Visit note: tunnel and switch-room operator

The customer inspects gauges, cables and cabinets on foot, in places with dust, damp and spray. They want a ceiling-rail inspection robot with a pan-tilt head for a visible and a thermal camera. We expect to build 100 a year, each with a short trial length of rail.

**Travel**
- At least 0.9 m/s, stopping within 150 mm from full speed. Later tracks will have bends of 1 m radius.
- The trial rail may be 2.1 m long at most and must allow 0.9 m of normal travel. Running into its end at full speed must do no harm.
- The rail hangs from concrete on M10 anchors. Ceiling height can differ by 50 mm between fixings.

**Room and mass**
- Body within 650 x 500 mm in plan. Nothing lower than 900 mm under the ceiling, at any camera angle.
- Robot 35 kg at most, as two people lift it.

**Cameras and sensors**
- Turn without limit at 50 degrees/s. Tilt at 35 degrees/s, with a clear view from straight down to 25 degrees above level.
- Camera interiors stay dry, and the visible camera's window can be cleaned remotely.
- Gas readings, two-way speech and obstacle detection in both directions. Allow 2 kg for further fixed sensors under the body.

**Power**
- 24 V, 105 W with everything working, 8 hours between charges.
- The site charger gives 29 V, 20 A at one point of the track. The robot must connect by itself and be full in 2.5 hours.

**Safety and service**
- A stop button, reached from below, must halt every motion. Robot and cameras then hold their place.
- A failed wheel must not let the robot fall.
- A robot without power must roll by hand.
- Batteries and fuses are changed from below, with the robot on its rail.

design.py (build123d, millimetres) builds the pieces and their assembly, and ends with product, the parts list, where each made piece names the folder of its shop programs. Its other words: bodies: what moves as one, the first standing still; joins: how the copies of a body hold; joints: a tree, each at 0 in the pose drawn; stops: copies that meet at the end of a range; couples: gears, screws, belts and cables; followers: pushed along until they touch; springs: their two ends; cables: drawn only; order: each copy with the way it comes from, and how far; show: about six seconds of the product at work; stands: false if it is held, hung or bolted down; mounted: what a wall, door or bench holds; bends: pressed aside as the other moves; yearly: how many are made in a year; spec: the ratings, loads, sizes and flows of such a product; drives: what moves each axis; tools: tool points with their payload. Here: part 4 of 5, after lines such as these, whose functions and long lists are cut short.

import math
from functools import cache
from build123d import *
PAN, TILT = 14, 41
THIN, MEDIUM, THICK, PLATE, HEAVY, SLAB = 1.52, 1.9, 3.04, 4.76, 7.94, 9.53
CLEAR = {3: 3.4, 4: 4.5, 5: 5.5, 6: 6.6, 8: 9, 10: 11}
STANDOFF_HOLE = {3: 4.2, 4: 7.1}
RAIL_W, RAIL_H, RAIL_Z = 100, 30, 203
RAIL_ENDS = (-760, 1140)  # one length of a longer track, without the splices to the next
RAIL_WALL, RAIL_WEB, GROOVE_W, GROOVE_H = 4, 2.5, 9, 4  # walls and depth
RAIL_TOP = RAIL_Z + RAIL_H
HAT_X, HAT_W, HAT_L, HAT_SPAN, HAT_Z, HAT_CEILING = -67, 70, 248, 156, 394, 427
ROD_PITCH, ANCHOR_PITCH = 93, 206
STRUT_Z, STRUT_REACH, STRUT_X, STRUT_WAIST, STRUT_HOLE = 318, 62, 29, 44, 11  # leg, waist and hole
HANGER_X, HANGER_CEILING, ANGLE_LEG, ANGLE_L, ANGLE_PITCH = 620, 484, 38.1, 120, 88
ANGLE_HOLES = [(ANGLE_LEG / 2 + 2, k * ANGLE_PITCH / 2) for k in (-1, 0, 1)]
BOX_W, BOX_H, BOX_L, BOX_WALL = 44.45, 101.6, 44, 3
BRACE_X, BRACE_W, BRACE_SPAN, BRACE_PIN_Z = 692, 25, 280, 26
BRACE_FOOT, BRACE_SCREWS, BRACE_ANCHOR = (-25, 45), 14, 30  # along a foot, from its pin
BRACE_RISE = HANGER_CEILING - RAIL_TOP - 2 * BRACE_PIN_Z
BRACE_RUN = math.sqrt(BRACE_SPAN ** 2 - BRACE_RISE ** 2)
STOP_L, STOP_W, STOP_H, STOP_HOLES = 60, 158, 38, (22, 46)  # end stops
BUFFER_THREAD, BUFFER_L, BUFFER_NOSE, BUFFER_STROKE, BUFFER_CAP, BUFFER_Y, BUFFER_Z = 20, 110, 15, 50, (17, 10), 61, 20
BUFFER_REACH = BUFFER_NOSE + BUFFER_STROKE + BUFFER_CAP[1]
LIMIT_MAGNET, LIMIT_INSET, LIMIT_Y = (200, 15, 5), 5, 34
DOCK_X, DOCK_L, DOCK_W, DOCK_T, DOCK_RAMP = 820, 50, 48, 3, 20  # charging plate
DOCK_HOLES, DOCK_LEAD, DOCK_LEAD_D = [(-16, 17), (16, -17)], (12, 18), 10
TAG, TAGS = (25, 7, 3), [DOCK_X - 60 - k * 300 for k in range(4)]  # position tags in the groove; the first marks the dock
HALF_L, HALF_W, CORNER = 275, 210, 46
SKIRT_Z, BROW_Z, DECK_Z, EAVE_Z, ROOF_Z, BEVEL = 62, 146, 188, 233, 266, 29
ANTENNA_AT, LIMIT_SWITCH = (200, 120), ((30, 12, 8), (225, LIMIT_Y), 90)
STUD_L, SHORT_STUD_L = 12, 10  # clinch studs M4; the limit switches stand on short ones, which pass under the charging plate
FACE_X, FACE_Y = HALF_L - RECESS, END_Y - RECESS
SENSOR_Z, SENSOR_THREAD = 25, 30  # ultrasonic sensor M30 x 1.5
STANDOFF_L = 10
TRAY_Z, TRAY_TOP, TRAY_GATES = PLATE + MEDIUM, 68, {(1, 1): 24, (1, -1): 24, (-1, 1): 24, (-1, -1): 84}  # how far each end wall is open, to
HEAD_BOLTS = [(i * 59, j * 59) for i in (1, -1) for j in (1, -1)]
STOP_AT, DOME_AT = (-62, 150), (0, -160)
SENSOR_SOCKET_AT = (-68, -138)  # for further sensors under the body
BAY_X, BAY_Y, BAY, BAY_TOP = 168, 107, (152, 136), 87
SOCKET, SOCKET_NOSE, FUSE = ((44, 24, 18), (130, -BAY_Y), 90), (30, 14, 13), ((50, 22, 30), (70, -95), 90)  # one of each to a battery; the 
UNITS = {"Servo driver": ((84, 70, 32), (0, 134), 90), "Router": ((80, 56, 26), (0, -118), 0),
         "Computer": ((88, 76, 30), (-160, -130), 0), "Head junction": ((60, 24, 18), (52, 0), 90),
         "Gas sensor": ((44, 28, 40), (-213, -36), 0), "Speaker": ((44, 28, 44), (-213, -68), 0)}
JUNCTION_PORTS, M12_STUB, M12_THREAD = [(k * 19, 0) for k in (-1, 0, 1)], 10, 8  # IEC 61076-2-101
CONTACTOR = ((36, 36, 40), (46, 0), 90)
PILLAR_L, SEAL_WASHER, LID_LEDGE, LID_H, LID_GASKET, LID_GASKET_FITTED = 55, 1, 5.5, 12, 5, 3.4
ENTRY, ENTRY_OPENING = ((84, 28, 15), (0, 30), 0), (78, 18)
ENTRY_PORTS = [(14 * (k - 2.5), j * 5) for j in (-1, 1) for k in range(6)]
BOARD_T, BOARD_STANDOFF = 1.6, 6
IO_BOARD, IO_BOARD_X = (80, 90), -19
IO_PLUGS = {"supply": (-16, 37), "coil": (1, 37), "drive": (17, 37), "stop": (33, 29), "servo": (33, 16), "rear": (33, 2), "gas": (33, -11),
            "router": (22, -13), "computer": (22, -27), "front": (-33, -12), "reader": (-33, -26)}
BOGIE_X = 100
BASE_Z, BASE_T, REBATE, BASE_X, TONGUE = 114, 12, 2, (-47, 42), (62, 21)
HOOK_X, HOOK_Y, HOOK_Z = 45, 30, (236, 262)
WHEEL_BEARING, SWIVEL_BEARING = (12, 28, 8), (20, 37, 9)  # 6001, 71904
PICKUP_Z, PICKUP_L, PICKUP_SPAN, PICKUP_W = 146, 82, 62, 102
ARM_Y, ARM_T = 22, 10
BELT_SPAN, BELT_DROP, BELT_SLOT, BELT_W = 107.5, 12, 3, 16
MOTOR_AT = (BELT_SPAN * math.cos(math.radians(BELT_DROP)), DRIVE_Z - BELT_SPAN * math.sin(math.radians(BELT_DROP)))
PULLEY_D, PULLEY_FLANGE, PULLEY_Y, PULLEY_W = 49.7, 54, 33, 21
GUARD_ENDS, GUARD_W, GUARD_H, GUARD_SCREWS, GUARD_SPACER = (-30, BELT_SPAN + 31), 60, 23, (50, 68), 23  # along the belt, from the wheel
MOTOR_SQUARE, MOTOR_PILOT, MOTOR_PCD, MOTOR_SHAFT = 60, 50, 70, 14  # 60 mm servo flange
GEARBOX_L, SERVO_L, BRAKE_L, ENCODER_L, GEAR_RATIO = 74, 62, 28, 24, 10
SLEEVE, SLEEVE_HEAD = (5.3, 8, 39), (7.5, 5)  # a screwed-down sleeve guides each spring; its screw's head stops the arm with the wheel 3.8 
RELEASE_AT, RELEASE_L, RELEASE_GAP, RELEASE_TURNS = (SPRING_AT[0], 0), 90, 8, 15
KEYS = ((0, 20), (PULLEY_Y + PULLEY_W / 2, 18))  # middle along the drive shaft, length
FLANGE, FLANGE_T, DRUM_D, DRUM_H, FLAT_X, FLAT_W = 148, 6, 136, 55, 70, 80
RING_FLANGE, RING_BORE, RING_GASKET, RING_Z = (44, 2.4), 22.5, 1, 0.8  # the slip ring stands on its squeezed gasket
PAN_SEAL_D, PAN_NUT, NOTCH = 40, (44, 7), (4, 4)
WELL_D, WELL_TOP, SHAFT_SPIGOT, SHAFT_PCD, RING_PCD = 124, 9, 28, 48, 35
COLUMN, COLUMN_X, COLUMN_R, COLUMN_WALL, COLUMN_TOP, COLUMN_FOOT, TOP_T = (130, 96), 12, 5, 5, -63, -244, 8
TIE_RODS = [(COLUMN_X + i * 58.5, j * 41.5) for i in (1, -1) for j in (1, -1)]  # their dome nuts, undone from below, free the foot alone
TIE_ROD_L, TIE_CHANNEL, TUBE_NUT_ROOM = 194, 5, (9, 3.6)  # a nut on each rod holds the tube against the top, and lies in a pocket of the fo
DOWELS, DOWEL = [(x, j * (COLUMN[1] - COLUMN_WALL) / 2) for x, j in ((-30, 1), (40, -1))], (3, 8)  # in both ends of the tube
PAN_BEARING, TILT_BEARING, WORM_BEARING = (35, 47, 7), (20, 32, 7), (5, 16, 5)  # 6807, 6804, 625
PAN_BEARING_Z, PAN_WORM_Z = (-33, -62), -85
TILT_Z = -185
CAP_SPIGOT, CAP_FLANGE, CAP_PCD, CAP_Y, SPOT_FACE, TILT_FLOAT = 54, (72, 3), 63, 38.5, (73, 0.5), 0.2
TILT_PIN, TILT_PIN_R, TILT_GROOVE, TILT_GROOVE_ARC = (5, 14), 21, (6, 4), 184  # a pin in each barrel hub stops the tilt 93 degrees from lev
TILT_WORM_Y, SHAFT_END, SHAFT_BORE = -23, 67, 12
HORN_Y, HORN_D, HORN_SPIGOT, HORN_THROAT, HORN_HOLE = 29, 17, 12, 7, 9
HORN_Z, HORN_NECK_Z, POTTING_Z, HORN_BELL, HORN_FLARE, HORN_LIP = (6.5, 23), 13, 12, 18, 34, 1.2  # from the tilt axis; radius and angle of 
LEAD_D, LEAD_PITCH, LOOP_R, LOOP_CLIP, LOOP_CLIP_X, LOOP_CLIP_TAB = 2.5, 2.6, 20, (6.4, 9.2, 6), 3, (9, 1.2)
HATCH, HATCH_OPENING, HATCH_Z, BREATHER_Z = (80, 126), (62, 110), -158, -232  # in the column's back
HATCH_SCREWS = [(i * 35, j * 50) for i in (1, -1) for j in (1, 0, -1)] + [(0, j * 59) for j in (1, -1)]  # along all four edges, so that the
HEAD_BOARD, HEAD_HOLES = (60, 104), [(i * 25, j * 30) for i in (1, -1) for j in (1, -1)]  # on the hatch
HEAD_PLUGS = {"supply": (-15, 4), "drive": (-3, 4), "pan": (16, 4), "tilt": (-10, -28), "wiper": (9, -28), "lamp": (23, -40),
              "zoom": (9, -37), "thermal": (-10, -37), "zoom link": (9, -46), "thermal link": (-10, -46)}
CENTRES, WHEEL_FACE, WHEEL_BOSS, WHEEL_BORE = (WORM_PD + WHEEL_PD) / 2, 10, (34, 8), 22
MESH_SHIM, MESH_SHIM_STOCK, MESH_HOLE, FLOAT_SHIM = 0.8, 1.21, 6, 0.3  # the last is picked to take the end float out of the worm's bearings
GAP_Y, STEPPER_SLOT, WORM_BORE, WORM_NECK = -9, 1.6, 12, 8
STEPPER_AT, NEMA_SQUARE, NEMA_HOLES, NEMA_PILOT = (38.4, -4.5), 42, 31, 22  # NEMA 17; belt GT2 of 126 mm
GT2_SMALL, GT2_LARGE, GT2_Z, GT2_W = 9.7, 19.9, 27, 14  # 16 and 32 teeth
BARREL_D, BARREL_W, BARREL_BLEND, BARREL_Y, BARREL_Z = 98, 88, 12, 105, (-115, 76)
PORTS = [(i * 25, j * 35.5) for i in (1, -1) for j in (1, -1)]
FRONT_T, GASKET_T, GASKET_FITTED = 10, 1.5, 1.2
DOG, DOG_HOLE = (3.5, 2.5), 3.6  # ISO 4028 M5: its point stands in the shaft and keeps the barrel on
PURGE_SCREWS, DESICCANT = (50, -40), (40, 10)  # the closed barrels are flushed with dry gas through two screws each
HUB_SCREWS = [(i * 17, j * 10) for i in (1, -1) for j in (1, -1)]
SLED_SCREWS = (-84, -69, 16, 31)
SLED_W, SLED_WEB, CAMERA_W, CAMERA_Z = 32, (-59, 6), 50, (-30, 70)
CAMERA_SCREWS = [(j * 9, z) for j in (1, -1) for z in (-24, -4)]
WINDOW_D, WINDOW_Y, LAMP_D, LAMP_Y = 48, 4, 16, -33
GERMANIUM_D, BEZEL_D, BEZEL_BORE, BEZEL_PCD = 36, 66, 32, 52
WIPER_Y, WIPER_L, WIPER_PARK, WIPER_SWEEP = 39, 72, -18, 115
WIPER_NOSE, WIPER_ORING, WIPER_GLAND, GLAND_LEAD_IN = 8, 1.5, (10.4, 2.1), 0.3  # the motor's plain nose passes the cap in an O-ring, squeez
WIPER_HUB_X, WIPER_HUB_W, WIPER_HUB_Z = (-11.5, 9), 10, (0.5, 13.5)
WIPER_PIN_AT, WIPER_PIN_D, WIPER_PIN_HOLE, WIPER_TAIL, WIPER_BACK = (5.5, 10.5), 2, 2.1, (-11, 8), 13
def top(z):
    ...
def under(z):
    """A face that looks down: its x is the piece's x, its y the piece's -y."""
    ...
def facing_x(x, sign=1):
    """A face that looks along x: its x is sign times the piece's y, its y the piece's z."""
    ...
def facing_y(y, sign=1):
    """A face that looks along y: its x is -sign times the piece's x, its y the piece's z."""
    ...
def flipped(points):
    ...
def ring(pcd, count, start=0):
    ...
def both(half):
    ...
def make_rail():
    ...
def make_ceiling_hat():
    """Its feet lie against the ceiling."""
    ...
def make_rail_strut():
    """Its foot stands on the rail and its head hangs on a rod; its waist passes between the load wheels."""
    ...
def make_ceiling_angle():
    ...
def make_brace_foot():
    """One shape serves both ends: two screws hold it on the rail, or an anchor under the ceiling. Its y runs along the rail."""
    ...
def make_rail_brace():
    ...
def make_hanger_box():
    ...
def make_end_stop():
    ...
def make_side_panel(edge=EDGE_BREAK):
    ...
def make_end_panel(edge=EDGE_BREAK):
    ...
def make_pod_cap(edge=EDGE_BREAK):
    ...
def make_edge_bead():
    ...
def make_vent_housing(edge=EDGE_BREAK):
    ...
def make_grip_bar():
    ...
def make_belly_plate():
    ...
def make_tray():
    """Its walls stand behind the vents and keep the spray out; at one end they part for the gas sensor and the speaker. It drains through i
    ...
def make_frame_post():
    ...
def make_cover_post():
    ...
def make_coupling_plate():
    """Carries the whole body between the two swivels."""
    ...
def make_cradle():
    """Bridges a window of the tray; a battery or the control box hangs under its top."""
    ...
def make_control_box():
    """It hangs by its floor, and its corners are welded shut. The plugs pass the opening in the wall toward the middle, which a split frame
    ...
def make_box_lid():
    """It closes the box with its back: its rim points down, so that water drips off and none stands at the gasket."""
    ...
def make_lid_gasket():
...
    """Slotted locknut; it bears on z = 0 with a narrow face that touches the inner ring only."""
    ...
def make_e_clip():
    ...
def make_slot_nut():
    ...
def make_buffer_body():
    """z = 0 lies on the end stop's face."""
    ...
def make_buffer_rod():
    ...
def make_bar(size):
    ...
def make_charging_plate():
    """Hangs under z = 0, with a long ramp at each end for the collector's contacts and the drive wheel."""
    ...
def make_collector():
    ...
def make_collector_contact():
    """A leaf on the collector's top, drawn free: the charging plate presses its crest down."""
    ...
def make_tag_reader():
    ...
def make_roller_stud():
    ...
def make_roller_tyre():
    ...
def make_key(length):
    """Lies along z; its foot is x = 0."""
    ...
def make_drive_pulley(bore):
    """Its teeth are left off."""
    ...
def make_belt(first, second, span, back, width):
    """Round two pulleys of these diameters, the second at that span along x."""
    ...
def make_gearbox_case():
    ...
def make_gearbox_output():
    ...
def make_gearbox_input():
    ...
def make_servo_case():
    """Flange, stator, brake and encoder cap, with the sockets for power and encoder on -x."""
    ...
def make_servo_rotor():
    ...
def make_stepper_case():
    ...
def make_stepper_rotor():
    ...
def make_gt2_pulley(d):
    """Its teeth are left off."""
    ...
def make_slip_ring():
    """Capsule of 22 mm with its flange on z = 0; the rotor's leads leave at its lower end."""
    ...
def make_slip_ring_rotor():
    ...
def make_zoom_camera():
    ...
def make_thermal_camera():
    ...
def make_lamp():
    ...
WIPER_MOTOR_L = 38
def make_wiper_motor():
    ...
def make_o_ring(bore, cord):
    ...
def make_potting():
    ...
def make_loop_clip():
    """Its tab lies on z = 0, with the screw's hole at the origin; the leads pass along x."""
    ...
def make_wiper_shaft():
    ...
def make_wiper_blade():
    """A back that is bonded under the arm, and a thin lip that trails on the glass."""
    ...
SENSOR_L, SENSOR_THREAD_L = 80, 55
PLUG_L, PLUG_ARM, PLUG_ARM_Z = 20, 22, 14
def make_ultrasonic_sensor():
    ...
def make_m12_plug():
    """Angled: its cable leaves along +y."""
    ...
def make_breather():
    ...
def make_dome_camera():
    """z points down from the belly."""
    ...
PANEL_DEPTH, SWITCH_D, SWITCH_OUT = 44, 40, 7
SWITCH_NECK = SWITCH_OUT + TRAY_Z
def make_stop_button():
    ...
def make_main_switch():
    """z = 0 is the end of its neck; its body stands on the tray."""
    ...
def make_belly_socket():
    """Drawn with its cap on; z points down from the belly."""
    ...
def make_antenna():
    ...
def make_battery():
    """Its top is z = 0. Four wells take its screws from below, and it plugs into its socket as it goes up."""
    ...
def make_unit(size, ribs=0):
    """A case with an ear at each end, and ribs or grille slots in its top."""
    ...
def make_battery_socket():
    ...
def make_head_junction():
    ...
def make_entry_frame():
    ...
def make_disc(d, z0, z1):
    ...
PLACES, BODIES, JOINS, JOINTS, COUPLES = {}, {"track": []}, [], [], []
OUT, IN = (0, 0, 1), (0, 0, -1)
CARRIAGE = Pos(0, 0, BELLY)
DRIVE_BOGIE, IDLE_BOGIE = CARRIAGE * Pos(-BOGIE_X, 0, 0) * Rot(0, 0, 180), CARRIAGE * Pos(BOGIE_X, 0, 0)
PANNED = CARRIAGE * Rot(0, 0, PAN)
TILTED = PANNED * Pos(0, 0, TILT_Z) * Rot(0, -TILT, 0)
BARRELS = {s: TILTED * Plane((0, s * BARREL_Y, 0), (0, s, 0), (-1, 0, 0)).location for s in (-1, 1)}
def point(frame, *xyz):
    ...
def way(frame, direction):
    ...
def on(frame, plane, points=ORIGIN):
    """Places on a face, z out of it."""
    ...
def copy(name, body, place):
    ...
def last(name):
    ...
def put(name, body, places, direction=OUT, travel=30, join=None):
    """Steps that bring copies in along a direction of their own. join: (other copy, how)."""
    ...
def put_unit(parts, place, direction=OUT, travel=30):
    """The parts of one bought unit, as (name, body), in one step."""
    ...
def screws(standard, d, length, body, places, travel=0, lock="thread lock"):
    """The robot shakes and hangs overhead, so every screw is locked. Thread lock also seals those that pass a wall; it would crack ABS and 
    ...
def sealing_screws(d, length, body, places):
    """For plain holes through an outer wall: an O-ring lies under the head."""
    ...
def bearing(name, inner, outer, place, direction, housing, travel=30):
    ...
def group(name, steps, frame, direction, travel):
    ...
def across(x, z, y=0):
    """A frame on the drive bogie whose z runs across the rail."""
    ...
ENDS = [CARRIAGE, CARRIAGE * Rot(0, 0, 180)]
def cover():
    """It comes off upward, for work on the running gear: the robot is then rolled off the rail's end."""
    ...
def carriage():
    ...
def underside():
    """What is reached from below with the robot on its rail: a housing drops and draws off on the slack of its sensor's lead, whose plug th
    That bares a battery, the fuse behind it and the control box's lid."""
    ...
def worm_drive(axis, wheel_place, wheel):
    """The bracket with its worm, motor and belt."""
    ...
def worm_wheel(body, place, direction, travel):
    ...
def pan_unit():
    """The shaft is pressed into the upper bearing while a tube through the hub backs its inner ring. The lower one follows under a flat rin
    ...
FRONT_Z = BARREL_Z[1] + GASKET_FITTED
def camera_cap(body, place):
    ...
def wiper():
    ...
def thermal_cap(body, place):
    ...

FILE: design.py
def barrel(side):
    body, frame, label = "barrels", BARRELS[side], "camera" if side < 0 else "thermal"
    sled_place = frame * Plane((SLED_FOOT, 0, 0), (0, 0, 1), (-1, 0, 0)).location
    sled = put("Camera sled", body, sled_place)
    sled += put("Clinch nut M3", body, on(sled_place, top(THIN), [(z, 0) for z in SLED_SCREWS]), join=(last("Camera sled"), "press"))
    sled += put("Zoom camera" if side < 0 else "Thermal camera", body, frame, (-1, 0, 0)) + screws("ISO7380", 3, 6, body, on(frame, facing_x(CAMERA_W / 2 + THIN), CAMERA_SCREWS))
    steps = put("Barrel", body, frame) + group(f"{label} sled", sled, frame, OUT, 180) + sealing_screws(3, 10, body, on(frame, facing_x(BARREL_W / 2), [(0, z) for z in SLED_SCREWS]))
    hub = TILTED * facing_y(side * HUB_FACE, -side).location
    steps += put("Barrel hub", body, hub) + screws("ISO10642", 4, 16, body, on(hub, top(BARREL_HUB_T), HUB_SCREWS))
    steps += put("Stop pin", body, hub * Pos(0, -TILT_PIN_R), travel=20, join=(last("Barrel hub"), "press"))
    front, rear, rear_cap = frame * Pos(0, 0, FRONT_Z), frame * under(BARREL_Z[0]).location, frame * under(BARREL_Z[0] - GASKET_FITTED).location
    steps += put("Barrel gasket", body, frame * Pos(0, 0, BARREL_Z[1]))
    steps += group(f"{label} cap", (camera_cap if side < 0 else thermal_cap)(body, front), frame, OUT, 50) + screws("ISO10642", 3, 16, body, on(front, top(FRONT_T), PORTS))
    if side < 0:
        steps += wiper()
    steps = group(f"{label} barrel", steps, hub, IN, 25) + screws("ISO4026", 5, 16, body, on(hub, facing_y(HUB_FLAT + 16), [(0, BARREL_HUB_T / 2)]), 120)
    steps += put("Dog screw, thread lock", body, on(hub, facing_x(TILT_BEARING[0] / 2 + 16 - DOG[1]), [(0, BARREL_HUB_T / 2)]), travel=120)
    cap = put("Rear cap", body, rear_cap) + put("Desiccant", body, rear_cap, IN, join=(last("Rear cap"), "glue"))
    return steps + put("Barrel gasket", body, rear) + group(f"{label} rear cap", cap, rear, OUT, 20) + screws("ISO10642", 3, 12, body, on(rear_cap, top(PLATE), PORTS))


def barrels():
    """With the tilt shaft's bore they are one sealed room, which is flushed once both are closed."""
    return barrel(-1) + barrel(1) + screws("ISO7380", 3, 6, "barrels", [at for frame in BARRELS.values() for at in on(frame, PURGE_FACE, [(z, 0) for z in PURGE_SCREWS])])


HATCH_FACE = PANNED * facing_x(COLUMN_BACK + GASKET_FITTED + THICK, -1).location * Pos(0, HATCH_Z)


def hatch():
    """It goes on last. Every lead of the head has a loop behind it that lets it stand 65 mm off the column, where the board is plugged."""
    body = "column"
    steps = put("Hatch", body, HATCH_FACE) + put("Board standoff", body, on(HATCH_FACE, top(0), HEAD_HOLES), IN, join=("Hatch-1", "press"))
    steps += put("Hatch gasket", body, HATCH_FACE * Pos(0, 0, THICK)) + put("Head board", body, HATCH_FACE * Pos(0, 0, BOARD_STANDOFF))
    steps += screws("ISO7380", 3, 6, body, on(HATCH_FACE, top(BOARD_STANDOFF + BOARD_T), HEAD_HOLES))
    return group("hatch", steps, HATCH_FACE, IN, 30) + screws("ISO7380", 3, 10, body, on(HATCH_FACE, under(0), HATCH_SCREWS))


def head():
    """The faces between pan hub, column plates, tube, bearing caps, barrel hubs and shaft are closed with flange sealant, which is left off."""
    body, shaft = "column", TILTED * Plane((0, 0, 0), (0, 0, 1), (0, -1, 0)).location
    wheel, foot_z = shaft * Pos(0, 0, -TILT_WORM_Y), COLUMN_FOOT - HEAVY
    JOINTS.append({"name": "pan", "type": "hinge", "on": "carriage", "moves": body, "at": point(CARRIAGE, 0, 0, COLUMN_TOP), "axis": [0, 0, 1]})
    JOINTS.append({"name": "tilt", "type": "hinge", "on": body, "moves": "barrels", "at": point(TILTED, 0, 0, 0), "axis": way(TILTED, (0, 1, 0)), "range": [TILT - 90, TILT + 90]})
    pan_steps = pan_unit()
    steps = put("Column tube", body, tube := PANNED * Pos(0, 0, TILT_Z)) + put("Breather", body, on(tube, HATCH_SEAT, [(0, BREATHER_Z - HATCH_Z)]))
    steps += put("Foot dowel", body, on(PANNED, under(COLUMN_FOOT + DOWEL[1] / 2), flipped(DOWELS)), join=("Column tube-1", "press"))
    steps += put("Top dowel", body, on(PANNED, top(COLUMN_TOP - TOP_T - DOWEL[1] / 2), DOWELS), join=("Column tube-1", "press"))
    wired = put("Tilt shaft", "barrels", shaft) + put("Cable horn", "barrels", horn := TILTED * Pos(0, HORN_Y), join=("Tilt shaft-1", "glue"))
    wired += [{"put": [copy("Potting", "barrels", horn)], "in_place": "poured"}]
    JOINS.append(["Potting-1", "Cable horn-1", "glue"])
    steps += group("tilt shaft", wired + worm_wheel("barrels", wheel, OUT, 55), shaft, OUT, 125)
    for s in (-1, 1):
        place = tube * facing_y(0, s).location
        cap = put("Bearing cap", body, place) + bearing("Tilt bearing", "barrels", body, place * Pos(0, 0, CAP_Y), IN, last("Bearing cap"))
        cap += put("Tilt seal", body, place * Pos(0, 0, CAP_FACE - 4), join=(last("Bearing cap"), "press"))
        steps += group(f"bearing cap {(s + 3) // 2}", cap, place, OUT, 35) + screws("ISO10642", 3, 8, body, on(place, top(CAP_FACE), CAP_SCREWS))
    foot = worm_drive("tilt", wheel, last("Worm wheel")) + put("Mesh shim", body, PANNED * Pos(0, TILT_WORM_Y, COLUMN_FOOT), IN) + put("Column foot", body, PANNED * Pos(0, 0, COLUMN_FOOT), IN)
    foot += sealing_screws(4, 16, body, on(PANNED, under(foot_z), flipped(TILT_BRACKET_SCREWS)))
    steps += group("pan unit", pan_steps, PANNED, OUT, 110) + put("Tie rod, thread lock", body, on(PANNED, top(COLUMN_TOP), TIE_RODS), IN, TIE_ROD_L + 10)
    steps += put("Tube nut M4, thread lock", body, on(PANNED, under(COLUMN_FOOT), TIE_RODS))
    steps += group("tilt drive", foot, PANNED, IN, 55) + put("Sealing washer", body, on(PANNED, under(foot_z), TIE_RODS))
    steps += put("Dome nut M4, nylon patch", body, on(PANNED, under(foot_z - SEAL_WASHER), TIE_RODS))
    steps += put("Pan base", "carriage", CARRIAGE, travel=60) + screws("ISO4762", 4, 10, "carriage", on(CARRIAGE, top(-4.5), ring(SHAFT_PCD, 4, 45)))
    steps += put("Slip ring gasket", "carriage", CARRIAGE) + put_unit([("Slip ring", "carriage"), ("Slip ring rotor", body)], CARRIAGE * Pos(0, 0, RING_Z), travel=55)
    steps += screws("ISO7380", 3, 8, "carriage", on(CARRIAGE, top(RING_Z + RING_FLANGE[1]), ring(RING_PCD, 3)))
    bolts = [{"put": [copy("Cap screw M6x20, thread lock", "carriage", place)], "path": [[0, 0, -24], [place.position.X, place.position.Y, 0]]} for place in on(CARRIAGE, under(-FLANGE_T), HEAD_BOLTS)]
    size, at, turn = UNITS["Head junction"]
    plugs = on(CARRIAGE * Pos(*at) * Rot(0, 0, turn), top(TRAY_Z + size[2] + M12_STUB - M12_THREAD), JUNCTION_PORTS)
    return group("head", steps, CARRIAGE, IN, 20) + bolts + [{"put": [copy("Plug M12", "carriage", place)], "path": [[0, 0, 15], [-40, 0, 0], [0, 0, 240]]} for place in plugs]


def slot_nuts(xs, from_end):
    places = on(CARRIAGE, top(RAIL_TOP - RAIL_WALL), [(x, 0) for x in xs])
    return [step for place in places for step in put("Slot nut", "track", place, (from_end, 0, 0), abs(RAIL_ENDS[from_end > 0] - place.position.X) + 15)]


def slot_screws(xs):
    return screws("ISO4762", 8, 16, "track", on(CARRIAGE, top(RAIL_TOP + THICK), [(x, 0) for x in xs]))


def flange_nuts(face, xs):
    return put("Flange nut", "track", on(CARRIAGE, face, [(x, 0) for x in xs]), travel=40)


def brace():
    """The strap lies on the inside of both feet's upright legs."""
    body, heel, head_x = "track", -ANGLE_HOLES[0][0], BRACE_X + BRACE_RUN
    pins = [(BRACE_X, RAIL_TOP + BRACE_PIN_Z), (head_x, HANGER_CEILING - BRACE_PIN_Z)]
    strap = CARRIAGE * Plane((BRACE_X, heel + PLATE, pins[0][1]), (1, 0, 0), (0, 1, 0)).location * Rot(0, 0, -math.degrees(math.asin(BRACE_RISE / BRACE_SPAN)))
    steps = put("Brace foot", body, CARRIAGE * Pos(BRACE_X, heel, RAIL_TOP) * Rot(0, 0, 90))
    steps += screws("ISO4762", 8, 16, body, on(CARRIAGE, top(RAIL_TOP + PLATE), [(BRACE_X + x, 0) for x in both(BRACE_SCREWS)]))
    steps += put("Rail brace", body, strap)
    steps += put("Brace foot", body, CARRIAGE * Pos(head_x, heel, HANGER_CEILING) * Rot(0, 180, 0) * Rot(0, 0, 90), (-1, 0, 0))
    steps += screws("ISO10642", 8, 20, body, on(CARRIAGE, facing_y(heel, -1), pins))
    return steps + put("Brace nut", body, on(CARRIAGE, facing_y(heel + 2 * PLATE), [(-x, z) for x, z in pins]))


def hangers():
    """The rail with its two hangers, built from the rail up. Of the anchors' length in the ceiling only the first 20 mm are drawn."""
    body, rods, box_top, angle_under = "track", [HAT_X + x for x in both(ROD_PITCH / 2)], RAIL_TOP + BOX_H, HANGER_CEILING - PLATE
    feet = [HAT_X + x for x in both(STRUT_HOLE)]
    steps = put("Rail", body, CARRIAGE * Pos(0, 0, RAIL_Z)) + put("Charging plate", body, dock := CARRIAGE * Pos(DOCK_X, 0, RAIL_Z), IN)
    steps += put("Position tag", body, on(CARRIAGE, under(RAIL_Z + GROOVE_H), [(x, 0) for x in TAGS]), join=("Rail-1", "glue"))
    for end in (-1, 1):
        magnet = CARRIAGE * Pos(RAIL_ENDS[end > 0] - end * (LIMIT_INSET + LIMIT_MAGNET[0] / 2), end * LIMIT_Y, RAIL_Z + RAIL_WALL)
        steps += put("Limit magnet", body, magnet, (end, 0, 0), LIMIT_MAGNET[0] + 2 * LIMIT_INSET, ("Rail-1", "glue"))
    steps += screws("ISO10642", 4, 8, body, on(dock, under(-DOCK_T), flipped(DOCK_HOLES))) + slot_nuts(feet[::-1], -1) + slot_nuts([HANGER_X, *(BRACE_X + x for x in both(BRACE_SCREWS))], 1)
    steps += put("Rail strut", body, [CARRIAGE * Pos(HAT_X, 0, RAIL_TOP) * Rot(0, 0, turn) for turn in (0, 180)]) + put("Hanger box", body, CARRIAGE * Pos(HANGER_X, 0, RAIL_TOP + BOX_H / 2))
    steps += slot_screws(feet) + screws("ISO4762", 8, 16, body, on(CARRIAGE, top(RAIL_TOP + BOX_WALL), [(HANGER_X, 0)]), 20)
    steps += put("Short rod", body, on(CARRIAGE, top(HAT_Z + 18), [(x, 0) for x in rods])) + put("Long rod", body, CARRIAGE * Pos(HANGER_X, 0, angle_under - 17), travel=60)
    steps += flange_nuts(under(STRUT_Z), rods) + put("Flange nut", body, on(CARRIAGE, top(STRUT_Z + THICK), [(x, 0) for x in rods]), travel=100)
    steps += put("Flange nut", body, on(CARRIAGE, under(box_top - BOX_WALL), [(HANGER_X, 0)]), travel=45) + put("Flange nut", body, on(CARRIAGE, top(box_top), [(HANGER_X, 0)]), travel=135)
    steps += put("Flange nut", body, on(CARRIAGE, under(HAT_Z), [(x, 0) for x in rods]), IN, 35)
    steps += put("Ceiling hat", body, on(CARRIAGE, under(HAT_CEILING), [(HAT_X, 0)]), IN) + flange_nuts(top(HAT_Z + THICK), rods)
    steps += put("Coupling nut", body, on(CARRIAGE, under(angle_under), [(HANGER_X, 0)]), IN, 35)
    steps += put("Ceiling angle", body, CARRIAGE * Pos(HANGER_X + ANGLE_HOLES[0][0], 0, HANGER_CEILING) * Rot(0, 180, 0), IN)
    hat_anchors, angle_anchors = [(HAT_X + x, 0) for x in both(ANCHOR_PITCH / 2)], [(HANGER_X, y) for y in both(ANGLE_PITCH / 2)]
    brace_anchor = BRACE_X + BRACE_RUN + BRACE_ANCHOR
    steps += brace()
    steps += put("Anchor", body, on(CARRIAGE, top(HAT_CEILING + 20), hat_anchors) + on(CARRIAGE, top(HANGER_CEILING + 20), angle_anchors + [(HANGER_X, 0), (brace_anchor, 0)]), travel=45)
    steps += flange_nuts(under(angle_under), [brace_anchor])
    places = on(CARRIAGE, under(HAT_CEILING - THICK), hat_anchors) + on(CARRIAGE, under(angle_under), angle_anchors)
    return steps + [{"put": [copy("Flange nut", body, place)], "path": [[0, 0, -25], [0, math.copysign(80, place.position.Y), 0]]} for place in places]


def end_stop(end):
    x = RAIL_ENDS[end > 0] - end * STOP_L
    place, spots, xs = CARRIAGE * Pos(x, 0, RAIL_TOP) * Rot(0, 0, 90 - 90 * end), [(y, BUFFER_Z) for y in both(BUFFER_Y)], [x + end * h for h in STOP_HOLES]
    steps = put("End stop", "track", place)
    for at in on(place, facing_x(0, -1), spots):
        name = f"absorber {len(PLACES.get('Shock absorber', [])) + 1}"
        JOINTS.append({"name": name, "type": "slide", "on": "track", "moves": name, "at": point(at, 0, 0, 0), "axis": way(at, IN), "range": [0, BUFFER_STROKE]})
        steps += put_unit([("Shock absorber", "track"), ("Absorber rod", name)], at, travel=BUFFER_L)
        steps += put("Absorber nut", "track", [at, at * under(-THICK).location], travel=BUFFER_L)
    return slot_nuts(xs, end) + group(f"end stop {(end + 3) // 2}", steps, CARRIAGE, OUT, 20) + slot_screws(xs)


STOP_REACH = STOP_L + BUFFER_REACH + BOGIE_X + HOOK_X
TRAVEL = [RAIL_ENDS[0] + STOP_REACH, RAIL_ENDS[1] - STOP_REACH]
JOINTS.append({"name": "travel", "type": "slide", "on": "track", "moves": "carriage", "at": point(CARRIAGE, 0, 0, RAIL_TOP), "axis": [1, 0, 0], "range": TRAVEL})
ORDER = hangers() + group("robot", carriage() + head() + cover() + underside() + barrels() + hatch(), CARRIAGE, (-1, 0, 0), HALF_L + 20 - RAIL_ENDS[0]) + end_stop(-1) + end_stop(1)


# ------------------------------------------------------------------ cables
def run(body, frame, *corners):
    """A corner may bring its own radius as a fourth number."""
    return [(body, Vector(point(frame, *c[:3])), *c[3:]) for c in corners]


def inside(*corners):
    return run("carriage", CARRIAGE, *corners)


def in_column(*corners):
    return run("column", PANNED, *corners)


def cable(d, corners, finish="black rubber"):
    """Rounds each corner as widely as its legs allow, up to its own radius or four diameters."""
    legs = [b[1] - a[1] for a, b in zip(corners, corners[1:])]
    ways = [leg.normalized() for leg in legs]
    halves = [0, *(math.tan(math.radians(a.get_angle(b)) / 2) for a, b in zip(ways, ways[1:])), 0]
    room = [0.98 * leg.length / max(halves[k] + halves[k + 1], 0.01) for k, leg in enumerate(legs)]
    through = [(*corners[0], ways[0])]
    for k, (body, here, *own) in enumerate(corners[1:-1], 1):
        reach = min(own[0] if own else 4 * d, room[k - 1], room[k]) * halves[k]
        through += [(body, here - ways[k - 1] * reach, ways[k - 1]), (body, here + ways[k] * reach, ways[k])]
    through += [(*corners[-1], ways[-1])]
    through = [this for this, following in zip(through, through[1:]) if (following[1] - this[1]).length > 1 or this is through[0]] + through[-1:]
    return {"d": d, "finish": finish, "through": [[body, [round(v, 2) for v in at], [round(v, 4) for v in heading]] for body, at, heading in through]}


ENTRY_NAMES = ["front", "head", "router", "rear", "servo", "plus in", "reader", "computer", "gas", "minus", "plus out", "stop"]
PORT = {name: (BAY_Y + u, BAY_TOP - ENTRY[1][1] - v) for name, (u, v) in zip(ENTRY_NAMES, ENTRY_PORTS)}  # y and z on the carriage
UPPER, LOWER, IO_TOP = PORT["front"][1], PORT["reader"][1], BAY_TOP - BOARD_STANDOFF - BOARD_T - 1
TOPS = {name: TRAY_Z + size[2] for name, (size, _, _) in {**UNITS, "Fuse holder": FUSE}.items()}
CONTACTOR_X, SOCKET_X, SOCKET_Z = BAY_X + CONTACTOR[1][0] - CONTACTOR[0][1] / 2, SOCKET[1][0] - SOCKET[0][1] / 2, 97
SENSOR_PLUG = (FACE_X - SENSOR_L + M12_THREAD - PLUG_ARM_Z, SENSOR_Z + PLUG_ARM)
JUNCTION_X, JUNCTION_ARM = UNITS["Head junction"][1][0], TOPS["Head junction"] + M12_STUB - M12_THREAD + PLUG_ARM_Z


def io_plug(name, z, pin=0):
    """Up to a plug of the IO board, which hangs face down."""
    x, y = BAY_X + IO_BOARD_X + IO_PLUGS[name][1], BAY_Y + IO_PLUGS[name][0] + pin
    return inside((x, y, z), (x, y, IO_TOP))


def entry(name, start, end=106):
    """Along x through the control box's entry frame."""
    return inside((start, *PORT[name]), (end, *PORT[name]))


def to_fuse(end):
    """From a battery's socket."""
    return run("carriage", ENDS[end < 0], (SOCKET_X, -116, SOCKET_Z), (69, -116, SOCKET_Z), (69, -116, TOPS["Fuse holder"]))


def sensor_lead(end):
    """From an obstacle sensor's plug in a hairpin over the sensor, which pays out as the housing is drawn off, to a tie beside the swivel."""
    x, z = SENSOR_PLUG
    return inside(*((end * u, v, w) for u, v, w in ((x, 0, z), (x, 0, UPPER), (158, 0, UPPER), (158, -24, UPPER), (246, -24, UPPER), (246, 29, UPPER), (62, 29, UPPER))))


def to_head_board(name, x, *zs):
    """Along that x through those heights to the height of a plug, and on to the plug."""
    plug = (PANNED.inverse() * HATCH_FACE * Pos(*HEAD_PLUGS[name], BOARD_STANDOFF + BOARD_T + 1)).position
    return in_column(*((x, plug.Y, z) for z in (*zs, plug.Z)), tuple(plug))


def from_ring(x, y, *corners):
    """From the slip ring's rotor down the pan shaft."""
    return in_column((x, y, RING_FOOT), (x, y, -100), *corners)


def rail_lead(name, y):
    """Under the pan motor, and in a hanging loop to the head board."""
    lane = -HEAD_PLUGS[name][0]
    return from_ring(1.8, y, (6, lane, -135), (18, lane, -175), (18, lane, LOOP_FLOOR)) + to_head_board(name, 41, LOOP_FLOOR)


def link_lead(name, y, out):
    """Under the pan motor, and in a loop round the near side of the plugs; out: how far it lies outside the other."""
    x, lane, side, floor = 56, -4 - out, -31 - out, -224 - out
    return from_ring(-1.8, y, (-1.8, lane, -149), (x, lane, -149), (x, lane, -174 + out), (x, side, -174 + out), (x, side, floor)) + to_head_board(name, x, floor)


def barrel_lead(name, plane, side, outer, far, *end):
    """From the rear of a barrel along the tilt shaft's bore and out of the horn, in the free loop to the clip, and in a hanging loop, at x = plane, to the head board.
    outer and far (1 or -1) are its place among the four."""
    a, y, up = outer * LEAD_PITCH / 2, HORN_Y + far * LEAD_PITCH / 2, 1.5 * side * far
    x, rear, tilt = -31.5 + 1.2 * a, -72 - 2 * a, math.radians(TILT)
    front, clip, aside = COLUMN_X - COLUMN[0] / 2 + COLUMN_WALL + 3.5 - a, COLUMN_TOP - TOP_T - LOOP_CLIP[1] / 2 + a, y + 10
    loop = [(front, y, TILT_Z - (front * math.cos(tilt) + a) / math.sin(tilt), LOOP_R), (front, y, clip + 1.5, LOOP_R), *((LOOP_CLIP_X + u, y, clip) for u in both(LOOP_CLIP[2] / 2))]
    return (run("barrels", BARRELS[side], end, (*end[:2], rear), (x, -side * up, rear), (x, -side * up, a)) + run("barrels", TILTED, (-a, y, up, 3 * LEAD_D), (-a, y, POTTING_Z))
            + in_column(*loop, (15 + a, y, clip), (15 + a, y, -100), (15 + a, aside, -122), (15 + a, aside, -141 + a), (plane, aside, -141 + a), (plane, aside, -234)) + to_head_board(name, plane, -234))


def servo_socket(z, y):
    return run("drive arm", across(*MOTOR_AT, ARM_Y - GEARBOX_L), (-36, 0, z), (-80, 0, z)) + inside((0, y, 150), (0, y, TOPS["Servo driver"]))


def limit_lead(end, *corners):
    """Over the deck and down its notch, to an inhibit input of the servo driver."""
    (size, (x, y), _), z = LIMIT_SWITCH, DECK_Z + 4
    lead = [(end * u, end * v, w) for u, v, w in ((x - size[1] / 2, y, z), (x - 20, y, z), (168, 79, z), (168, 79, 170))]
    return inside(*lead, *corners, (end * 12, 166, 120), (end * 12, 166, TOPS["Servo driver"]))


PAIR, RING_TOP, RING_FOOT, LOOP_FLOOR = 2.1, RING_Z + 5, RING_Z - 46, -197
CAMERA_REAR, RED, GREY, BLUE = CAMERA_Z[0] - 16, "red rubber", "grey rubber", "blue rubber"
POWER_CABLES = [
    *(cable(4, to_fuse(end), RED) for end in (1, -1)),  # each battery's plus
    cable(4, inside((69, -70, 30), (69, 131.3, 30)), RED),  # the fuses to the main switch
    cable(4, inside((-59, 82, 22), (58, 82, 22), (58, 130.4, 22)), RED),
    cable(4, inside((52, 156, SWITCH_NECK + 33), (52, 156, UPPER)) + entry("plus in", 76) + inside((120, 148, UPPER), (214, 148, UPPER), (214, 125, UPPER)), RED),  # main switch to contactor
    cable(4, inside((20, PORT["plus out"][0], TOPS["Servo driver"])) + entry("plus out", 20) + inside((120, 121, LOWER), (CONTACTOR_X, 121, LOWER)), RED),  # servo driver from contactor
    cable(4, inside((SOCKET_X, -106, SOCKET_Z), (50, -106, SOCKET_Z), (50, -106, 71), (50, 107, 71), (22, 107, 71), (22, 107, TOPS["Servo driver"]))),  # each battery's minus to the servo driver's
    cable(4, inside((-SOCKET_X, 107, SOCKET_Z), (-22, 107, SOCKET_Z), (-22, 107, TOPS["Servo driver"]))),
    cable(4, inside((10, PORT["minus"][0], TOPS["Servo driver"])) + entry("minus", 10, 150) + io_plug("supply", LOWER, -PAIR)),  # and on to the IO board's
    cable(3, inside((CONTACTOR_X, 93.1, UPPER)) + io_plug("supply", UPPER, PAIR), RED),  # from the contactor's supply side
    cable(3, inside((CONTACTOR_X, 121.9, UPPER)) + io_plug("drive", UPPER, -PAIR)),  # its second pole
    cable(3, inside((CONTACTOR_X, 108, UPPER)) + io_plug("coil", UPPER)),
    cable(7, run("track", CARRIAGE * Pos(DOCK_X + DOCK_LEAD[0], DOCK_LEAD[1], RAIL_Z), (0, 0, 0), (0, 0, 22), (RAIL_ENDS[1] - DOCK_X - DOCK_LEAD[0], 0, 22))),  # through the rail to the site's charger
    cable(7, servo_socket(-45, 108), "orange rubber"),  # servo phases
    cable(6, servo_socket(-SERVO_L - BRAKE_L / 2, 150)),  # servo encoder and brake
    cable(7, run("idle bogie", IDLE_BOGIE, (0, -2.2, PICKUP_Z), (0, -2.2, BASE_Z))
          + inside((BOGIE_X, -2.2, 18), (185, -30, 18), (185, -30, 102, 21), (185, -100, 102), (SOCKET_X + SOCKET[0][1], -100, 102))),  # collector to the front socket
    cable(6, inside((SOCKET_X, -96, SOCKET_Z), (50, -96, SOCKET_Z), (0, -96, 78), (0, 96, 78), (-50, 96, SOCKET_Z), (-SOCKET_X, 96, SOCKET_Z))),  # and on to the rear one
    cable(4, inside((-116, -104, 30), (-48, -104, 30), (-48, -60, LOWER)) + entry("computer", -48) + inside((115, 94, 44)) + io_plug("computer", 44))]
SIGNAL_CABLES = [
    cable(3, inside((*STOP_AT, PANEL_DEPTH), (*STOP_AT, 55)) + entry("stop", -30) + inside((116, 147, LOWER), (160, 147, LOWER)) + io_plug("stop", LOWER), GREY),
    cable(3, inside((-20, PORT["servo"][0], TOPS["Servo driver"])) + entry("servo", -20) + inside((114, 134.5, UPPER), (150, 134.5, UPPER)) + io_plug("servo", UPPER), GREY),
    cable(3, sensor_lead(1) + entry("front", 62) + inside((120, 68, UPPER)) + io_plug("front", UPPER), GREY),
    cable(3, sensor_lead(-1) + entry("rear", -62, 142) + inside((151, 124, 56)) + io_plug("rear", 56), GREY),
    cable(3, run("idle bogie", IDLE_BOGIE, (-15, 2.8, PICKUP_Z), (-15, 2.8, 140), (1.5, 2.8, 124), (1.5, 2.8, 100)) + inside((BOGIE_X + 1.5, 2.8, 31), (70, 26, 40))
          + entry("reader", 70) + io_plug("reader", LOWER), GREY),
    cable(3, inside((-191, -44, 36), (-56, -44, 36), (-56, 0, LOWER)) + entry("gas", -56, 124) + inside((138, 104, 44)) + io_plug("gas", 44), GREY),
    cable(3, inside((-12, -100, TOPS["Router"]), (-12, -100, UPPER)) + entry("router", -12, 128) + inside((136, 108, 66)) + io_plug("router", 66)),
    cable(4, inside((40, 26, 18), (14, 26, 18), (14, 26, UPPER)) + entry("head", 14) + inside((114, 93, 57), (114, 116, 57)) + io_plug("head", 57)),  # head junction to IO board
    *(cable(4, inside((40, y, 18), (x, y, 18), (x, -90, 18)), BLUE) for x, y in ((14, -26), (6, -18))),  # and to the router
    cable(4, inside((3.5, 0, RING_TOP), (3.5, 0, JUNCTION_ARM), (JUNCTION_X - PLUG_ARM, 0, JUNCTION_ARM))),  # the slip ring's three leads, each with its plug
    *(cable(4, inside((-1, s * 3.2, RING_TOP), (-1, s * 3.2, 20), (-1, s * 19, JUNCTION_ARM), (JUNCTION_X - PLUG_ARM, s * 19, JUNCTION_ARM)), BLUE) for s in (1, -1)),
    cable(3, inside((-191, -68, 28), (-171, -68, 28), (-171, -92, 28)), GREY),  # speaker to computer
    cable(4, inside((-40, -118, 24), (-116, -118, 24)), BLUE),  # router to computer
    cable(3.5, inside((*DOME_AT, 0), (*DOME_AT, 20), (0, -146, 20)), BLUE),
    cable(3.5, inside((*SENSOR_SOCKET_AT, 12), (*SENSOR_SOCKET_AT, 28), (-40, SENSOR_SOCKET_AT[1], 28)), BLUE),  # router to the belly's socket
    cable(3, inside((25, -135, 30), (25, -135, 120), (200, -135, 120), (*ANTENNA_AT, 120), (*ANTENNA_AT, DECK_Z - 12))),
    cable(3, inside((-25, -112, 30), (-25, -112, 80), (-200, -120, 80), (-200, -120, DECK_Z - 12))),
    cable(3, limit_lead(1, (160, 110, 150)), GREY),
    cable(3, limit_lead(-1, (-160, -110, 150), (-12, -110, 120)), GREY)]

HEAD_CABLES = [
    cable(3, rail_lead("supply", 1.8)),
    cable(3, rail_lead("drive", -1.8), RED),
    cable(3, link_lead("zoom link", 1.8, 0), BLUE),
    cable(3, link_lead("thermal link", -1.8, 4), BLUE),
    cable(4, in_column((17.5, -12, PAN_WORM_Z - STEPPER_AT[0] - NEMA_SQUARE / 2), (17.5, -12, LOOP_FLOOR)) + to_head_board("pan", 43, LOOP_FLOOR)),
    cable(4, in_column((15, 10, TILT_Z - CENTRES + STEPPER_AT[1] + NEMA_SQUARE / 2), (15, 10, -148)) + to_head_board("tilt", 42, -148)),
    cable(LEAD_D, barrel_lead("thermal", 45, 1, -1, 1, -6, 0, CAMERA_REAR), BLUE),  # these four are fine-stranded, for continuous flexing
    cable(LEAD_D, barrel_lead("wiper", 47.6, -1, -1, -1, 0, WIPER_Y, FRONT_Z - WIPER_MOTOR_L)),
    cable(LEAD_D, barrel_lead("zoom", 50.2, -1, 1, -1, -6, 0, CAMERA_REAR), BLUE),
    cable(LEAD_D, barrel_lead("lamp", 52.8, -1, 1, 1, 0, LAMP_Y, FRONT_Z + FRONT_T - GLASS_T - 14))]

if __name__ == "__main__":
    assembly = Compound(children=[
        *[at * make_rail() for at in PLACES["Rail"]],  # Rail
        *[at * make_ceiling_hat() for at in PLACES["Ceiling hat"]],  # Ceiling hat
        *[at * make_rail_strut() for at in PLACES["Rail strut"]],  # Rail strut
        *[at * make_ceiling_angle() for at in PLACES["Ceiling angle"]],  # Ceiling angle
        *[at * make_brace_foot() for at in PLACES["Brace foot"]],  # Brace foot
        *[at * make_rail_brace() for at in PLACES["Rail brace"]],  # Rail brace
        *[at * make_hanger_box() for at in PLACES["Hanger box"]],  # Hanger box
        *[at * make_end_stop() for at in PLACES["End stop"]],  # End stop
        *[at * make_side_panel() for at in PLACES["Side panel"]],  # Side panel
        *[at * make_end_panel() for at in PLACES["End panel"]],  # End panel
        *[at * make_pod_cap() for at in PLACES["Pod cap"]],  # Pod cap
        *[at * make_edge_bead() for at in PLACES["Edge bead"]],  # Edge bead
        *[at * make_vent_housing() for at in PLACES["Vent housing"]],  # Vent housing
        *[at * make_grip_bar() for at in PLACES["Grip bar"]],  # Grip bar
        *[at * make_belly_plate() for at in PLACES["Belly plate"]],  # Belly plate
        *[at * make_tray() for at in PLACES["Tray"]],  # Tray
        *[at * make_frame_post() for at in PLACES["Frame post"]],  # Frame post
        *[at * make_cover_post() for at in PLACES["Cover post"]],  # Cover post
        *[at * make_coupling_plate() for at in PLACES["Coupling plate"]],  # Coupling plate
        *[at * make_cradle() for at in PLACES["Cradle"]],  # Cradle
        *[at * make_control_box() for at in PLACES["Control box"]],  # Control box
        *[at * make_box_lid() for at in PLACES["Box lid"]],  # Box lid
        *[at * make_lid_gasket() for at in PLACES["Lid gasket"]],  # Lid gasket
        *[at * make_io_board() for at in PLACES["IO board"]],  # IO board
        *[at * make_head_board() for at in PLACES["Head board"]],  # Head board
        *[at * make_bogie_base() for at in PLACES["Bogie base"]],  # Bogie base
        *[at * make_bogie_cheek() for at in PLACES["Bogie cheek"]],  # Bogie cheek
        *[at * make_safety_hook() for at in PLACES["Safety hook"]],  # Safety hook
        *[at * make_wheel_hub() for at in PLACES["Wheel hub"]],  # Wheel hub
        *[at * make_wheel_tyre() for at in PLACES["Wheel tyre"]],  # Wheel tyre
        *[at * make_wheel_axle() for at in PLACES["Wheel axle"]],  # Wheel axle
        *[at * make_swivel_shaft() for at in PLACES["Swivel shaft"]],  # Swivel shaft
        *[at * make_swivel_housing() for at in PLACES["Swivel housing"]],  # Swivel housing
        *[at * make_pickup_bracket() for at in PLACES["Pickup bracket"]],  # Pickup bracket
        *[at * make_arm_plate() for at in PLACES["Arm plate"]],  # Arm plate
        *[at * make_motor_plate() for at in PLACES["Motor plate"]],  # Motor plate
        *[at * make_belt_guard() for at in PLACES["Belt guard"]],  # Belt guard
        *[at * make_spring_bridge() for at in PLACES["Spring bridge"]],  # Spring bridge
        *[at * make_drive_spring() for at in PLACES["Drive spring"]],  # Drive spring
        *[at * make_pivot_pin() for at in PLACES["Pivot pin"]],  # Pivot pin
        *[at * make_pivot_bush() for at in PLACES["Pivot bush"]],  # Pivot bush
        *[at * make_drive_hub() for at in PLACES["Drive hub"]],  # Drive hub
        *[at * make_drive_tyre() for at in PLACES["Drive tyre"]],  # Drive tyre
        *[at * make_drive_shaft() for at in PLACES["Drive shaft"]],  # Drive shaft
        *[at * make_pan_base() for at in PLACES["Pan base"]],  # Pan base
        *[at * make_pan_shaft() for at in PLACES["Pan shaft"]],  # Pan shaft
        *[at * make_pan_locknut() for at in PLACES["Pan locknut"]],  # Pan locknut
        *[at * make_slip_ring_gasket() for at in PLACES["Slip ring gasket"]],  # Slip ring gasket
        *[at * make_pan_hub() for at in PLACES["Pan hub"]],  # Pan hub
        *[at * make_column_top() for at in PLACES["Column top"]],  # Column top
        *[at * make_column_tube() for at in PLACES["Column tube"]],  # Column tube
        *[at * make_column_foot() for at in PLACES["Column foot"]],  # Column foot
        *[at * make_hatch() for at in PLACES["Hatch"]],  # Hatch
        *[at * make_hatch_gasket() for at in PLACES["Hatch gasket"]],  # Hatch gasket
        *[at * make_worm_bracket() for at in PLACES["Worm bracket"]],  # Worm bracket
        *[at * make_pan_worm_bracket() for at in PLACES["Pan worm bracket"]],  # Pan worm bracket
        *[at * make_bearing_retainer() for at in PLACES["Bearing retainer"]],  # Bearing retainer
        *[at * make_worm() for at in PLACES["Worm"]],  # Worm
        *[at * make_mesh_shim() for at in PLACES["Mesh shim"]],  # Mesh shim
        *[at * make_tilt_shaft() for at in PLACES["Tilt shaft"]],  # Tilt shaft
        *[at * make_cable_horn() for at in PLACES["Cable horn"]],  # Cable horn
        *[at * make_bearing_cap() for at in PLACES["Bearing cap"]],  # Bearing cap
        *[at * make_barrel_hub() for at in PLACES["Barrel hub"]],  # Barrel hub
        *[at * make_barrel() for at in PLACES["Barrel"]],  # Barrel
        *[at * make_barrel_gasket() for at in PLACES["Barrel gasket"]],  # Barrel gasket
        *[at * make_rear_cap() for at in PLACES["Rear cap"]],  # Rear cap
        *[at * make_camera_cap() for at in PLACES["Camera cap"]],  # Camera cap
        *[at * make_thermal_cap() for at in PLACES["Thermal cap"]],  # Thermal cap
        *[at * make_window_bezel() for at in PLACES["Window bezel"]],  # Window bezel
        *[at * make_camera_sled() for at in PLACES["Camera sled"]],  # Camera sled
        *[at * make_wiper_hub() for at in PLACES["Wiper hub"]],  # Wiper hub
        *[at * make_wiper_arm() for at in PLACES["Wiper arm"]],  # Wiper arm
        *[at * make_wiper_spring() for at in PLACES["Wiper spring"]],  # Wiper spring
        *[at * make_servo_case() for at in PLACES["Servo motor"]],  # Servo motor
        *[at * make_servo_rotor() for at in PLACES["Servo rotor"]],  # Servo rotor
        *[at * make_gearbox_case() for at in PLACES["Gearbox"]],  # Gearbox
        *[at * make_gearbox_output() for at in PLACES["Gearbox output"]],  # Gearbox output
        *[at * make_gearbox_input() for at in PLACES["Gearbox input"]],  # Gearbox input
        *[at * make_drive_pulley(WHEEL_BEARING[0]) for at in PLACES["Wheel pulley"]],  # Wheel pulley
        *[at * make_drive_pulley(MOTOR_SHAFT) for at in PLACES["Motor pulley"]],  # Motor pulley
        *[at * make_belt(PULLEY_D, PULLEY_D, BELT_SPAN, 2, BELT_W) for at in PLACES["Drive belt"]],  # Drive belt
        *[at * make_key(KEYS[0][1]) for at in PLACES["Wheel key"]],  # Wheel key
        *[at * make_key(KEYS[1][1]) for at in PLACES["Pulley key"]],  # Pulley key
        *[at * make_roller_stud() for at in PLACES["Side roller stud"]],  # Side roller stud
        *[at * make_roller_tyre() for at in PLACES["Side roller"]],  # Side roller
        *[at * make_bearing_ring(WHEEL_BEARING, False) for at in PLACES["Wheel bearing inner"]],  # Wheel bearing inner
        *[at * make_bearing_ring(WHEEL_BEARING, True) for at in PLACES["Wheel bearing outer"]],  # Wheel bearing outer
        *[at * make_bearing_ring(SWIVEL_BEARING, False) for at in PLACES["Swivel bearing inner"]],  # Swivel bearing inner
        *[at * make_bearing_ring(SWIVEL_BEARING, True) for at in PLACES["Swivel bearing outer"]],  # Swivel bearing outer
        *[at * make_bearing_ring(PAN_BEARING, False) for at in PLACES["Pan bearing inner"]],  # Pan bearing inner
        *[at * make_bearing_ring(PAN_BEARING, True) for at in PLACES["Pan bearing outer"]],  # Pan bearing outer
        *[at * make_bearing_ring(TILT_BEARING, False) for at in PLACES["Tilt bearing inner"]],  # Tilt bearing inner
        *[at * make_bearing_ring(TILT_BEARING, True) for at in PLACES["Tilt bearing outer"]],  # Tilt bearing outer
        *[at * make_bearing_ring(WORM_BEARING, False) for at in PLACES["Worm bearing inner"]],  # Worm bearing inner
        *[at * make_bearing_ring(WORM_BEARING, True) for at in PLACES["Worm bearing outer"]],  # Worm bearing outer
        *[at * make_lip_seal(PAN_SEAL_D, PAN_BEARING[1], 4) for at in PLACES["Pan seal"]],  # Pan seal
        *[at * make_lip_seal(TILT_BEARING[0], 28, 4) for at in PLACES["Tilt seal"]],  # Tilt seal
        *[at * make_locknut(20, 32, 6, 25) for at in PLACES["Swivel locknut"]],  # Swivel locknut
        *[at * make_stepper_case() for at in PLACES["Stepper motor"]],  # Stepper motor
        *[at * make_stepper_rotor() for at in PLACES["Stepper rotor"]],  # Stepper rotor
        *[at * make_worm_wheel() for at in PLACES["Worm wheel"]],  # Worm wheel
        *[at * make_ring(WORM_BEARING[0] + 0.1, WORM_NECK, 0, FLOAT_SHIM) for at in PLACES["Float shim"]],  # Float shim
        *[at * make_gt2_pulley(GT2_LARGE) for at in PLACES["Worm pulley"]],  # Worm pulley
        *[at * make_gt2_pulley(GT2_SMALL) for at in PLACES["Stepper pulley"]],  # Stepper pulley
        *[at * make_belt(GT2_LARGE, GT2_SMALL, math.hypot(*STEPPER_AT), 0.8, 6) for at in PLACES["Head belt"]],  # Head belt
        *[at * make_slip_ring() for at in PLACES["Slip ring"]],  # Slip ring
        *[at * make_slip_ring_rotor() for at in PLACES["Slip ring rotor"]],  # Slip ring rotor
        *[at * make_zoom_camera() for at in PLACES["Zoom camera"]],  # Zoom camera
        *[at * make_thermal_camera() for at in PLACES["Thermal camera"]],  # Thermal camera
        *[at * make_disc(WINDOW_D, 0, GLASS_T) for at in PLACES["Camera window"]],  # Camera window
        *[at * make_disc(GERMANIUM_D, 0, GLASS_T) for at in PLACES["Germanium window"]],  # Germanium window
        *[at * make_lamp() for at in PLACES["Lamp"]],  # Lamp
        *[at * make_wiper_motor() for at in PLACES["Wiper motor"]],  # Wiper motor
        *[at * make_wiper_shaft() for at in PLACES["Wiper shaft"]],  # Wiper shaft
        *[at * make_o_ring(WIPER_NOSE, WIPER_ORING) for at in PLACES["Wiper O-ring"]],  # Wiper O-ring
        *[at * make_potting() for at in PLACES["Potting"]],  # Potting
        *[at * make_loop_clip() for at in PLACES["Loop clip"]],  # Loop clip
        *[at * make_wiper_blade() for at in PLACES["Wiper blade"]],  # Wiper blade
        *[at * make_battery() for at in PLACES["Battery"]],  # Battery
        *[at * make_battery_socket() for at in PLACES["Battery socket"]],  # Battery socket
        *[at * make_head_junction() for at in PLACES["Head junction"]],  # Head junction
        *[at * make_m12_plug() for at in PLACES["Plug M12"]],  # Plug M12
        *[at * make_unit(LIMIT_SWITCH[0]) for at in PLACES["Limit switch"]],  # Limit switch
        *[at * make_unit(UNITS["Servo driver"][0], 7) for at in PLACES["Servo driver"]],  # Servo driver
        *[at * make_unit(UNITS["Router"][0], 4) for at in PLACES["Router"]],  # Router
        *[at * make_unit(FUSE[0]) for at in PLACES["Fuse holder"]],  # Fuse holder
        *[at * make_unit(UNITS["Gas sensor"][0], 3) for at in PLACES["Gas sensor"]],  # Gas sensor
        *[at * make_unit(UNITS["Speaker"][0], 4) for at in PLACES["Speaker"]],  # Speaker
        *[at * make_unit(UNITS["Computer"][0], 8) for at in PLACES["Computer"]],  # Computer
        *[at * make_unit(CONTACTOR[0]) for at in PLACES["Contactor"]],  # Contactor
        *[at * make_ultrasonic_sensor() for at in PLACES["Ultrasonic sensor"]],  # Ultrasonic sensor
        *[at * make_nut(SENSOR_THREAD, 36, 5) for at in PLACES["Sensor nut"]],  # Sensor nut
        *[at * make_dome_camera() for at in PLACES["Dome camera"]],  # Dome camera
        *[at * make_stop_button() for at in PLACES["Stop button"]],  # Stop button
        *[at * make_main_switch() for at in PLACES["Main switch"]],  # Main switch
        *[at * make_nut(22, 26, 4) for at in PLACES["Panel nut"]],  # Panel nut
        *[at * make_antenna() for at in PLACES["Antenna"]],  # Antenna
        *[at * make_nut(12, 16, 4) for at in PLACES["Antenna nut"]],  # Antenna nut
        *[at * make_belly_socket() for at in PLACES["Belly socket"]],  # Belly socket
        *[at * make_nut(16, 20, 4) for at in PLACES["Socket nut"]],  # Socket nut
        *[at * make_collector() for at in PLACES["Charging collector"]],  # Charging collector
        *[at * make_collector_contact() for at in PLACES["Collector contact"]],  # Collector contact
        *[at * make_tag_reader() for at in PLACES["Tag reader"]],  # Tag reader
        *[at * make_bar(TAG) for at in PLACES["Position tag"]],  # Position tag
        *[at * make_bar(LIMIT_MAGNET) for at in PLACES["Limit magnet"]],  # Limit magnet
        *[at * make_charging_plate() for at in PLACES["Charging plate"]],  # Charging plate
        *[at * make_entry_frame() for at in PLACES["Entry frame"]],  # Entry frame
        *[at * make_breather() for at in PLACES["Breather"]],  # Breather
        *[at * make_disc(DESICCANT[0], -DESICCANT[1], 0) for at in PLACES["Desiccant"]],  # Desiccant
        *[at * make_spacer(PILLAR_L) for at in PLACES["Box pillar"]],  # Box pillar
        *[at * make_buffer_body() for at in PLACES["Shock absorber"]],  # Shock absorber
        *[at * make_buffer_rod() for at in PLACES["Absorber rod"]],  # Absorber rod
        *[at * make_nut(BUFFER_THREAD, 24, 6) for at in PLACES["Absorber nut"]],  # Absorber nut
        *[at * make_slot_nut() for at in PLACES["Slot nut"]],  # Slot nut
        *[at * make_nut(10, 15, 10, 21.8) for at in PLACES["Flange nut"]],  # Flange nut
        *[at * make_nut(10, 17, 30) for at in PLACES["Coupling nut"]],  # Coupling nut
        *[at * make_nut(8, 13, 8, 17.9) for at in PLACES["Brace nut"]],  # Brace nut
        *[at * make_pin(10, -110, 0) for at in PLACES["Short rod"]],  # Short rod
        *[at * make_pin(10, -170, 0) for at in PLACES["Long rod"]],  # Long rod
        *[at * make_pin(10, -40, 0) for at in PLACES["Anchor"]],  # Anchor
        *[at * make_pin(4, -TIE_ROD_L, 0) for at in PLACES["Tie rod, thread lock"]],  # Tie rod, thread lock
        *[at * make_dome_nut() for at in PLACES["Dome nut M4, nylon patch"]],  # Dome nut M4, nylon patch
        *[at * make_nut(4, 7, 3.2) for at in PLACES["Tube nut M4, thread lock"]],  # Tube nut M4, thread lock
        *[at * make_pin(DOWEL[0], 0, DOWEL[1]) for at in PLACES["Foot dowel"]],  # Foot dowel
        *[at * make_pin(DOWEL[0], 0, DOWEL[1]) for at in PLACES["Top dowel"]],  # Top dowel
        *[at * make_pin(TILT_PIN[0], 0, TILT_PIN[1]) for at in PLACES["Stop pin"]],  # Stop pin
        *[at * make_pin(WIPER_PIN_D, 0, WIPER_HUB_W) for at in PLACES["Wiper pin"]],  # Wiper pin
        *[at * make_screw("ISO4762", 6, RELEASE_L) for at in PLACES["Release screw, nylon patch"]],  # Release screw, nylon patch
        *[at * make_nut(6, 10, 8, 14.2) for at in PLACES["Release nut, thread lock"]],  # Release nut, thread lock
        *[at * make_dog_screw() for at in PLACES["Dog screw, thread lock"]],  # Dog screw, thread lock
        *[at * make_ring(*SLEEVE[:2], 0, SLEEVE[2]) for at in PLACES["Spring sleeve"]],  # Spring sleeve
        *[at * make_spacer(GUARD_SPACER) for at in PLACES["Guard spacer"]],  # Guard spacer
        *[at * make_ring(CLEAR[4], 7, 0, SEAL_WASHER) for at in PLACES["Sealing washer"]],  # Sealing washer
        *[at * make_e_clip() for at in PLACES["E-clip"]],  # E-clip
        *[at * make_ring(5.3, 15, 0, 1.2) for at in PLACES["Axle washer"]],  # Axle washer
        *[at * make_stud(STUD_L) for at in PLACES["Stud"]],  # Stud
        *[at * make_stud(SHORT_STUD_L) for at in PLACES["Short stud"]],  # Short stud
        *[at * make_ring(3, STANDOFF_HOLE[3], 0, BOARD_STANDOFF) for at in PLACES["Board standoff"]],  # Board standoff
        *[at * make_ring(4, STANDOFF_HOLE[4], 0, STANDOFF_L) for at in PLACES["Housing standoff"]],  # Housing standoff
        *[at * make_clinch_nut(3) for at in PLACES["Clinch nut M3"]],  # Clinch nut M3
        *[at * make_clinch_nut(4) for at in PLACES["Clinch nut M4"]],  # Clinch nut M4
        *[at * make_clinch_nut(6) for at in PLACES["Clinch nut M6"]],  # Clinch nut M6
        *[at * make_lock_nut(4, 7, 3.2) for at in PLACES["Lock nut M4"]],  # Lock nut M4
        *[at * make_screw("ISO7380", 3, 6) for at in PLACES["Button screw M3x6, thread lock"]],  # Button screw M3x6, thread lock
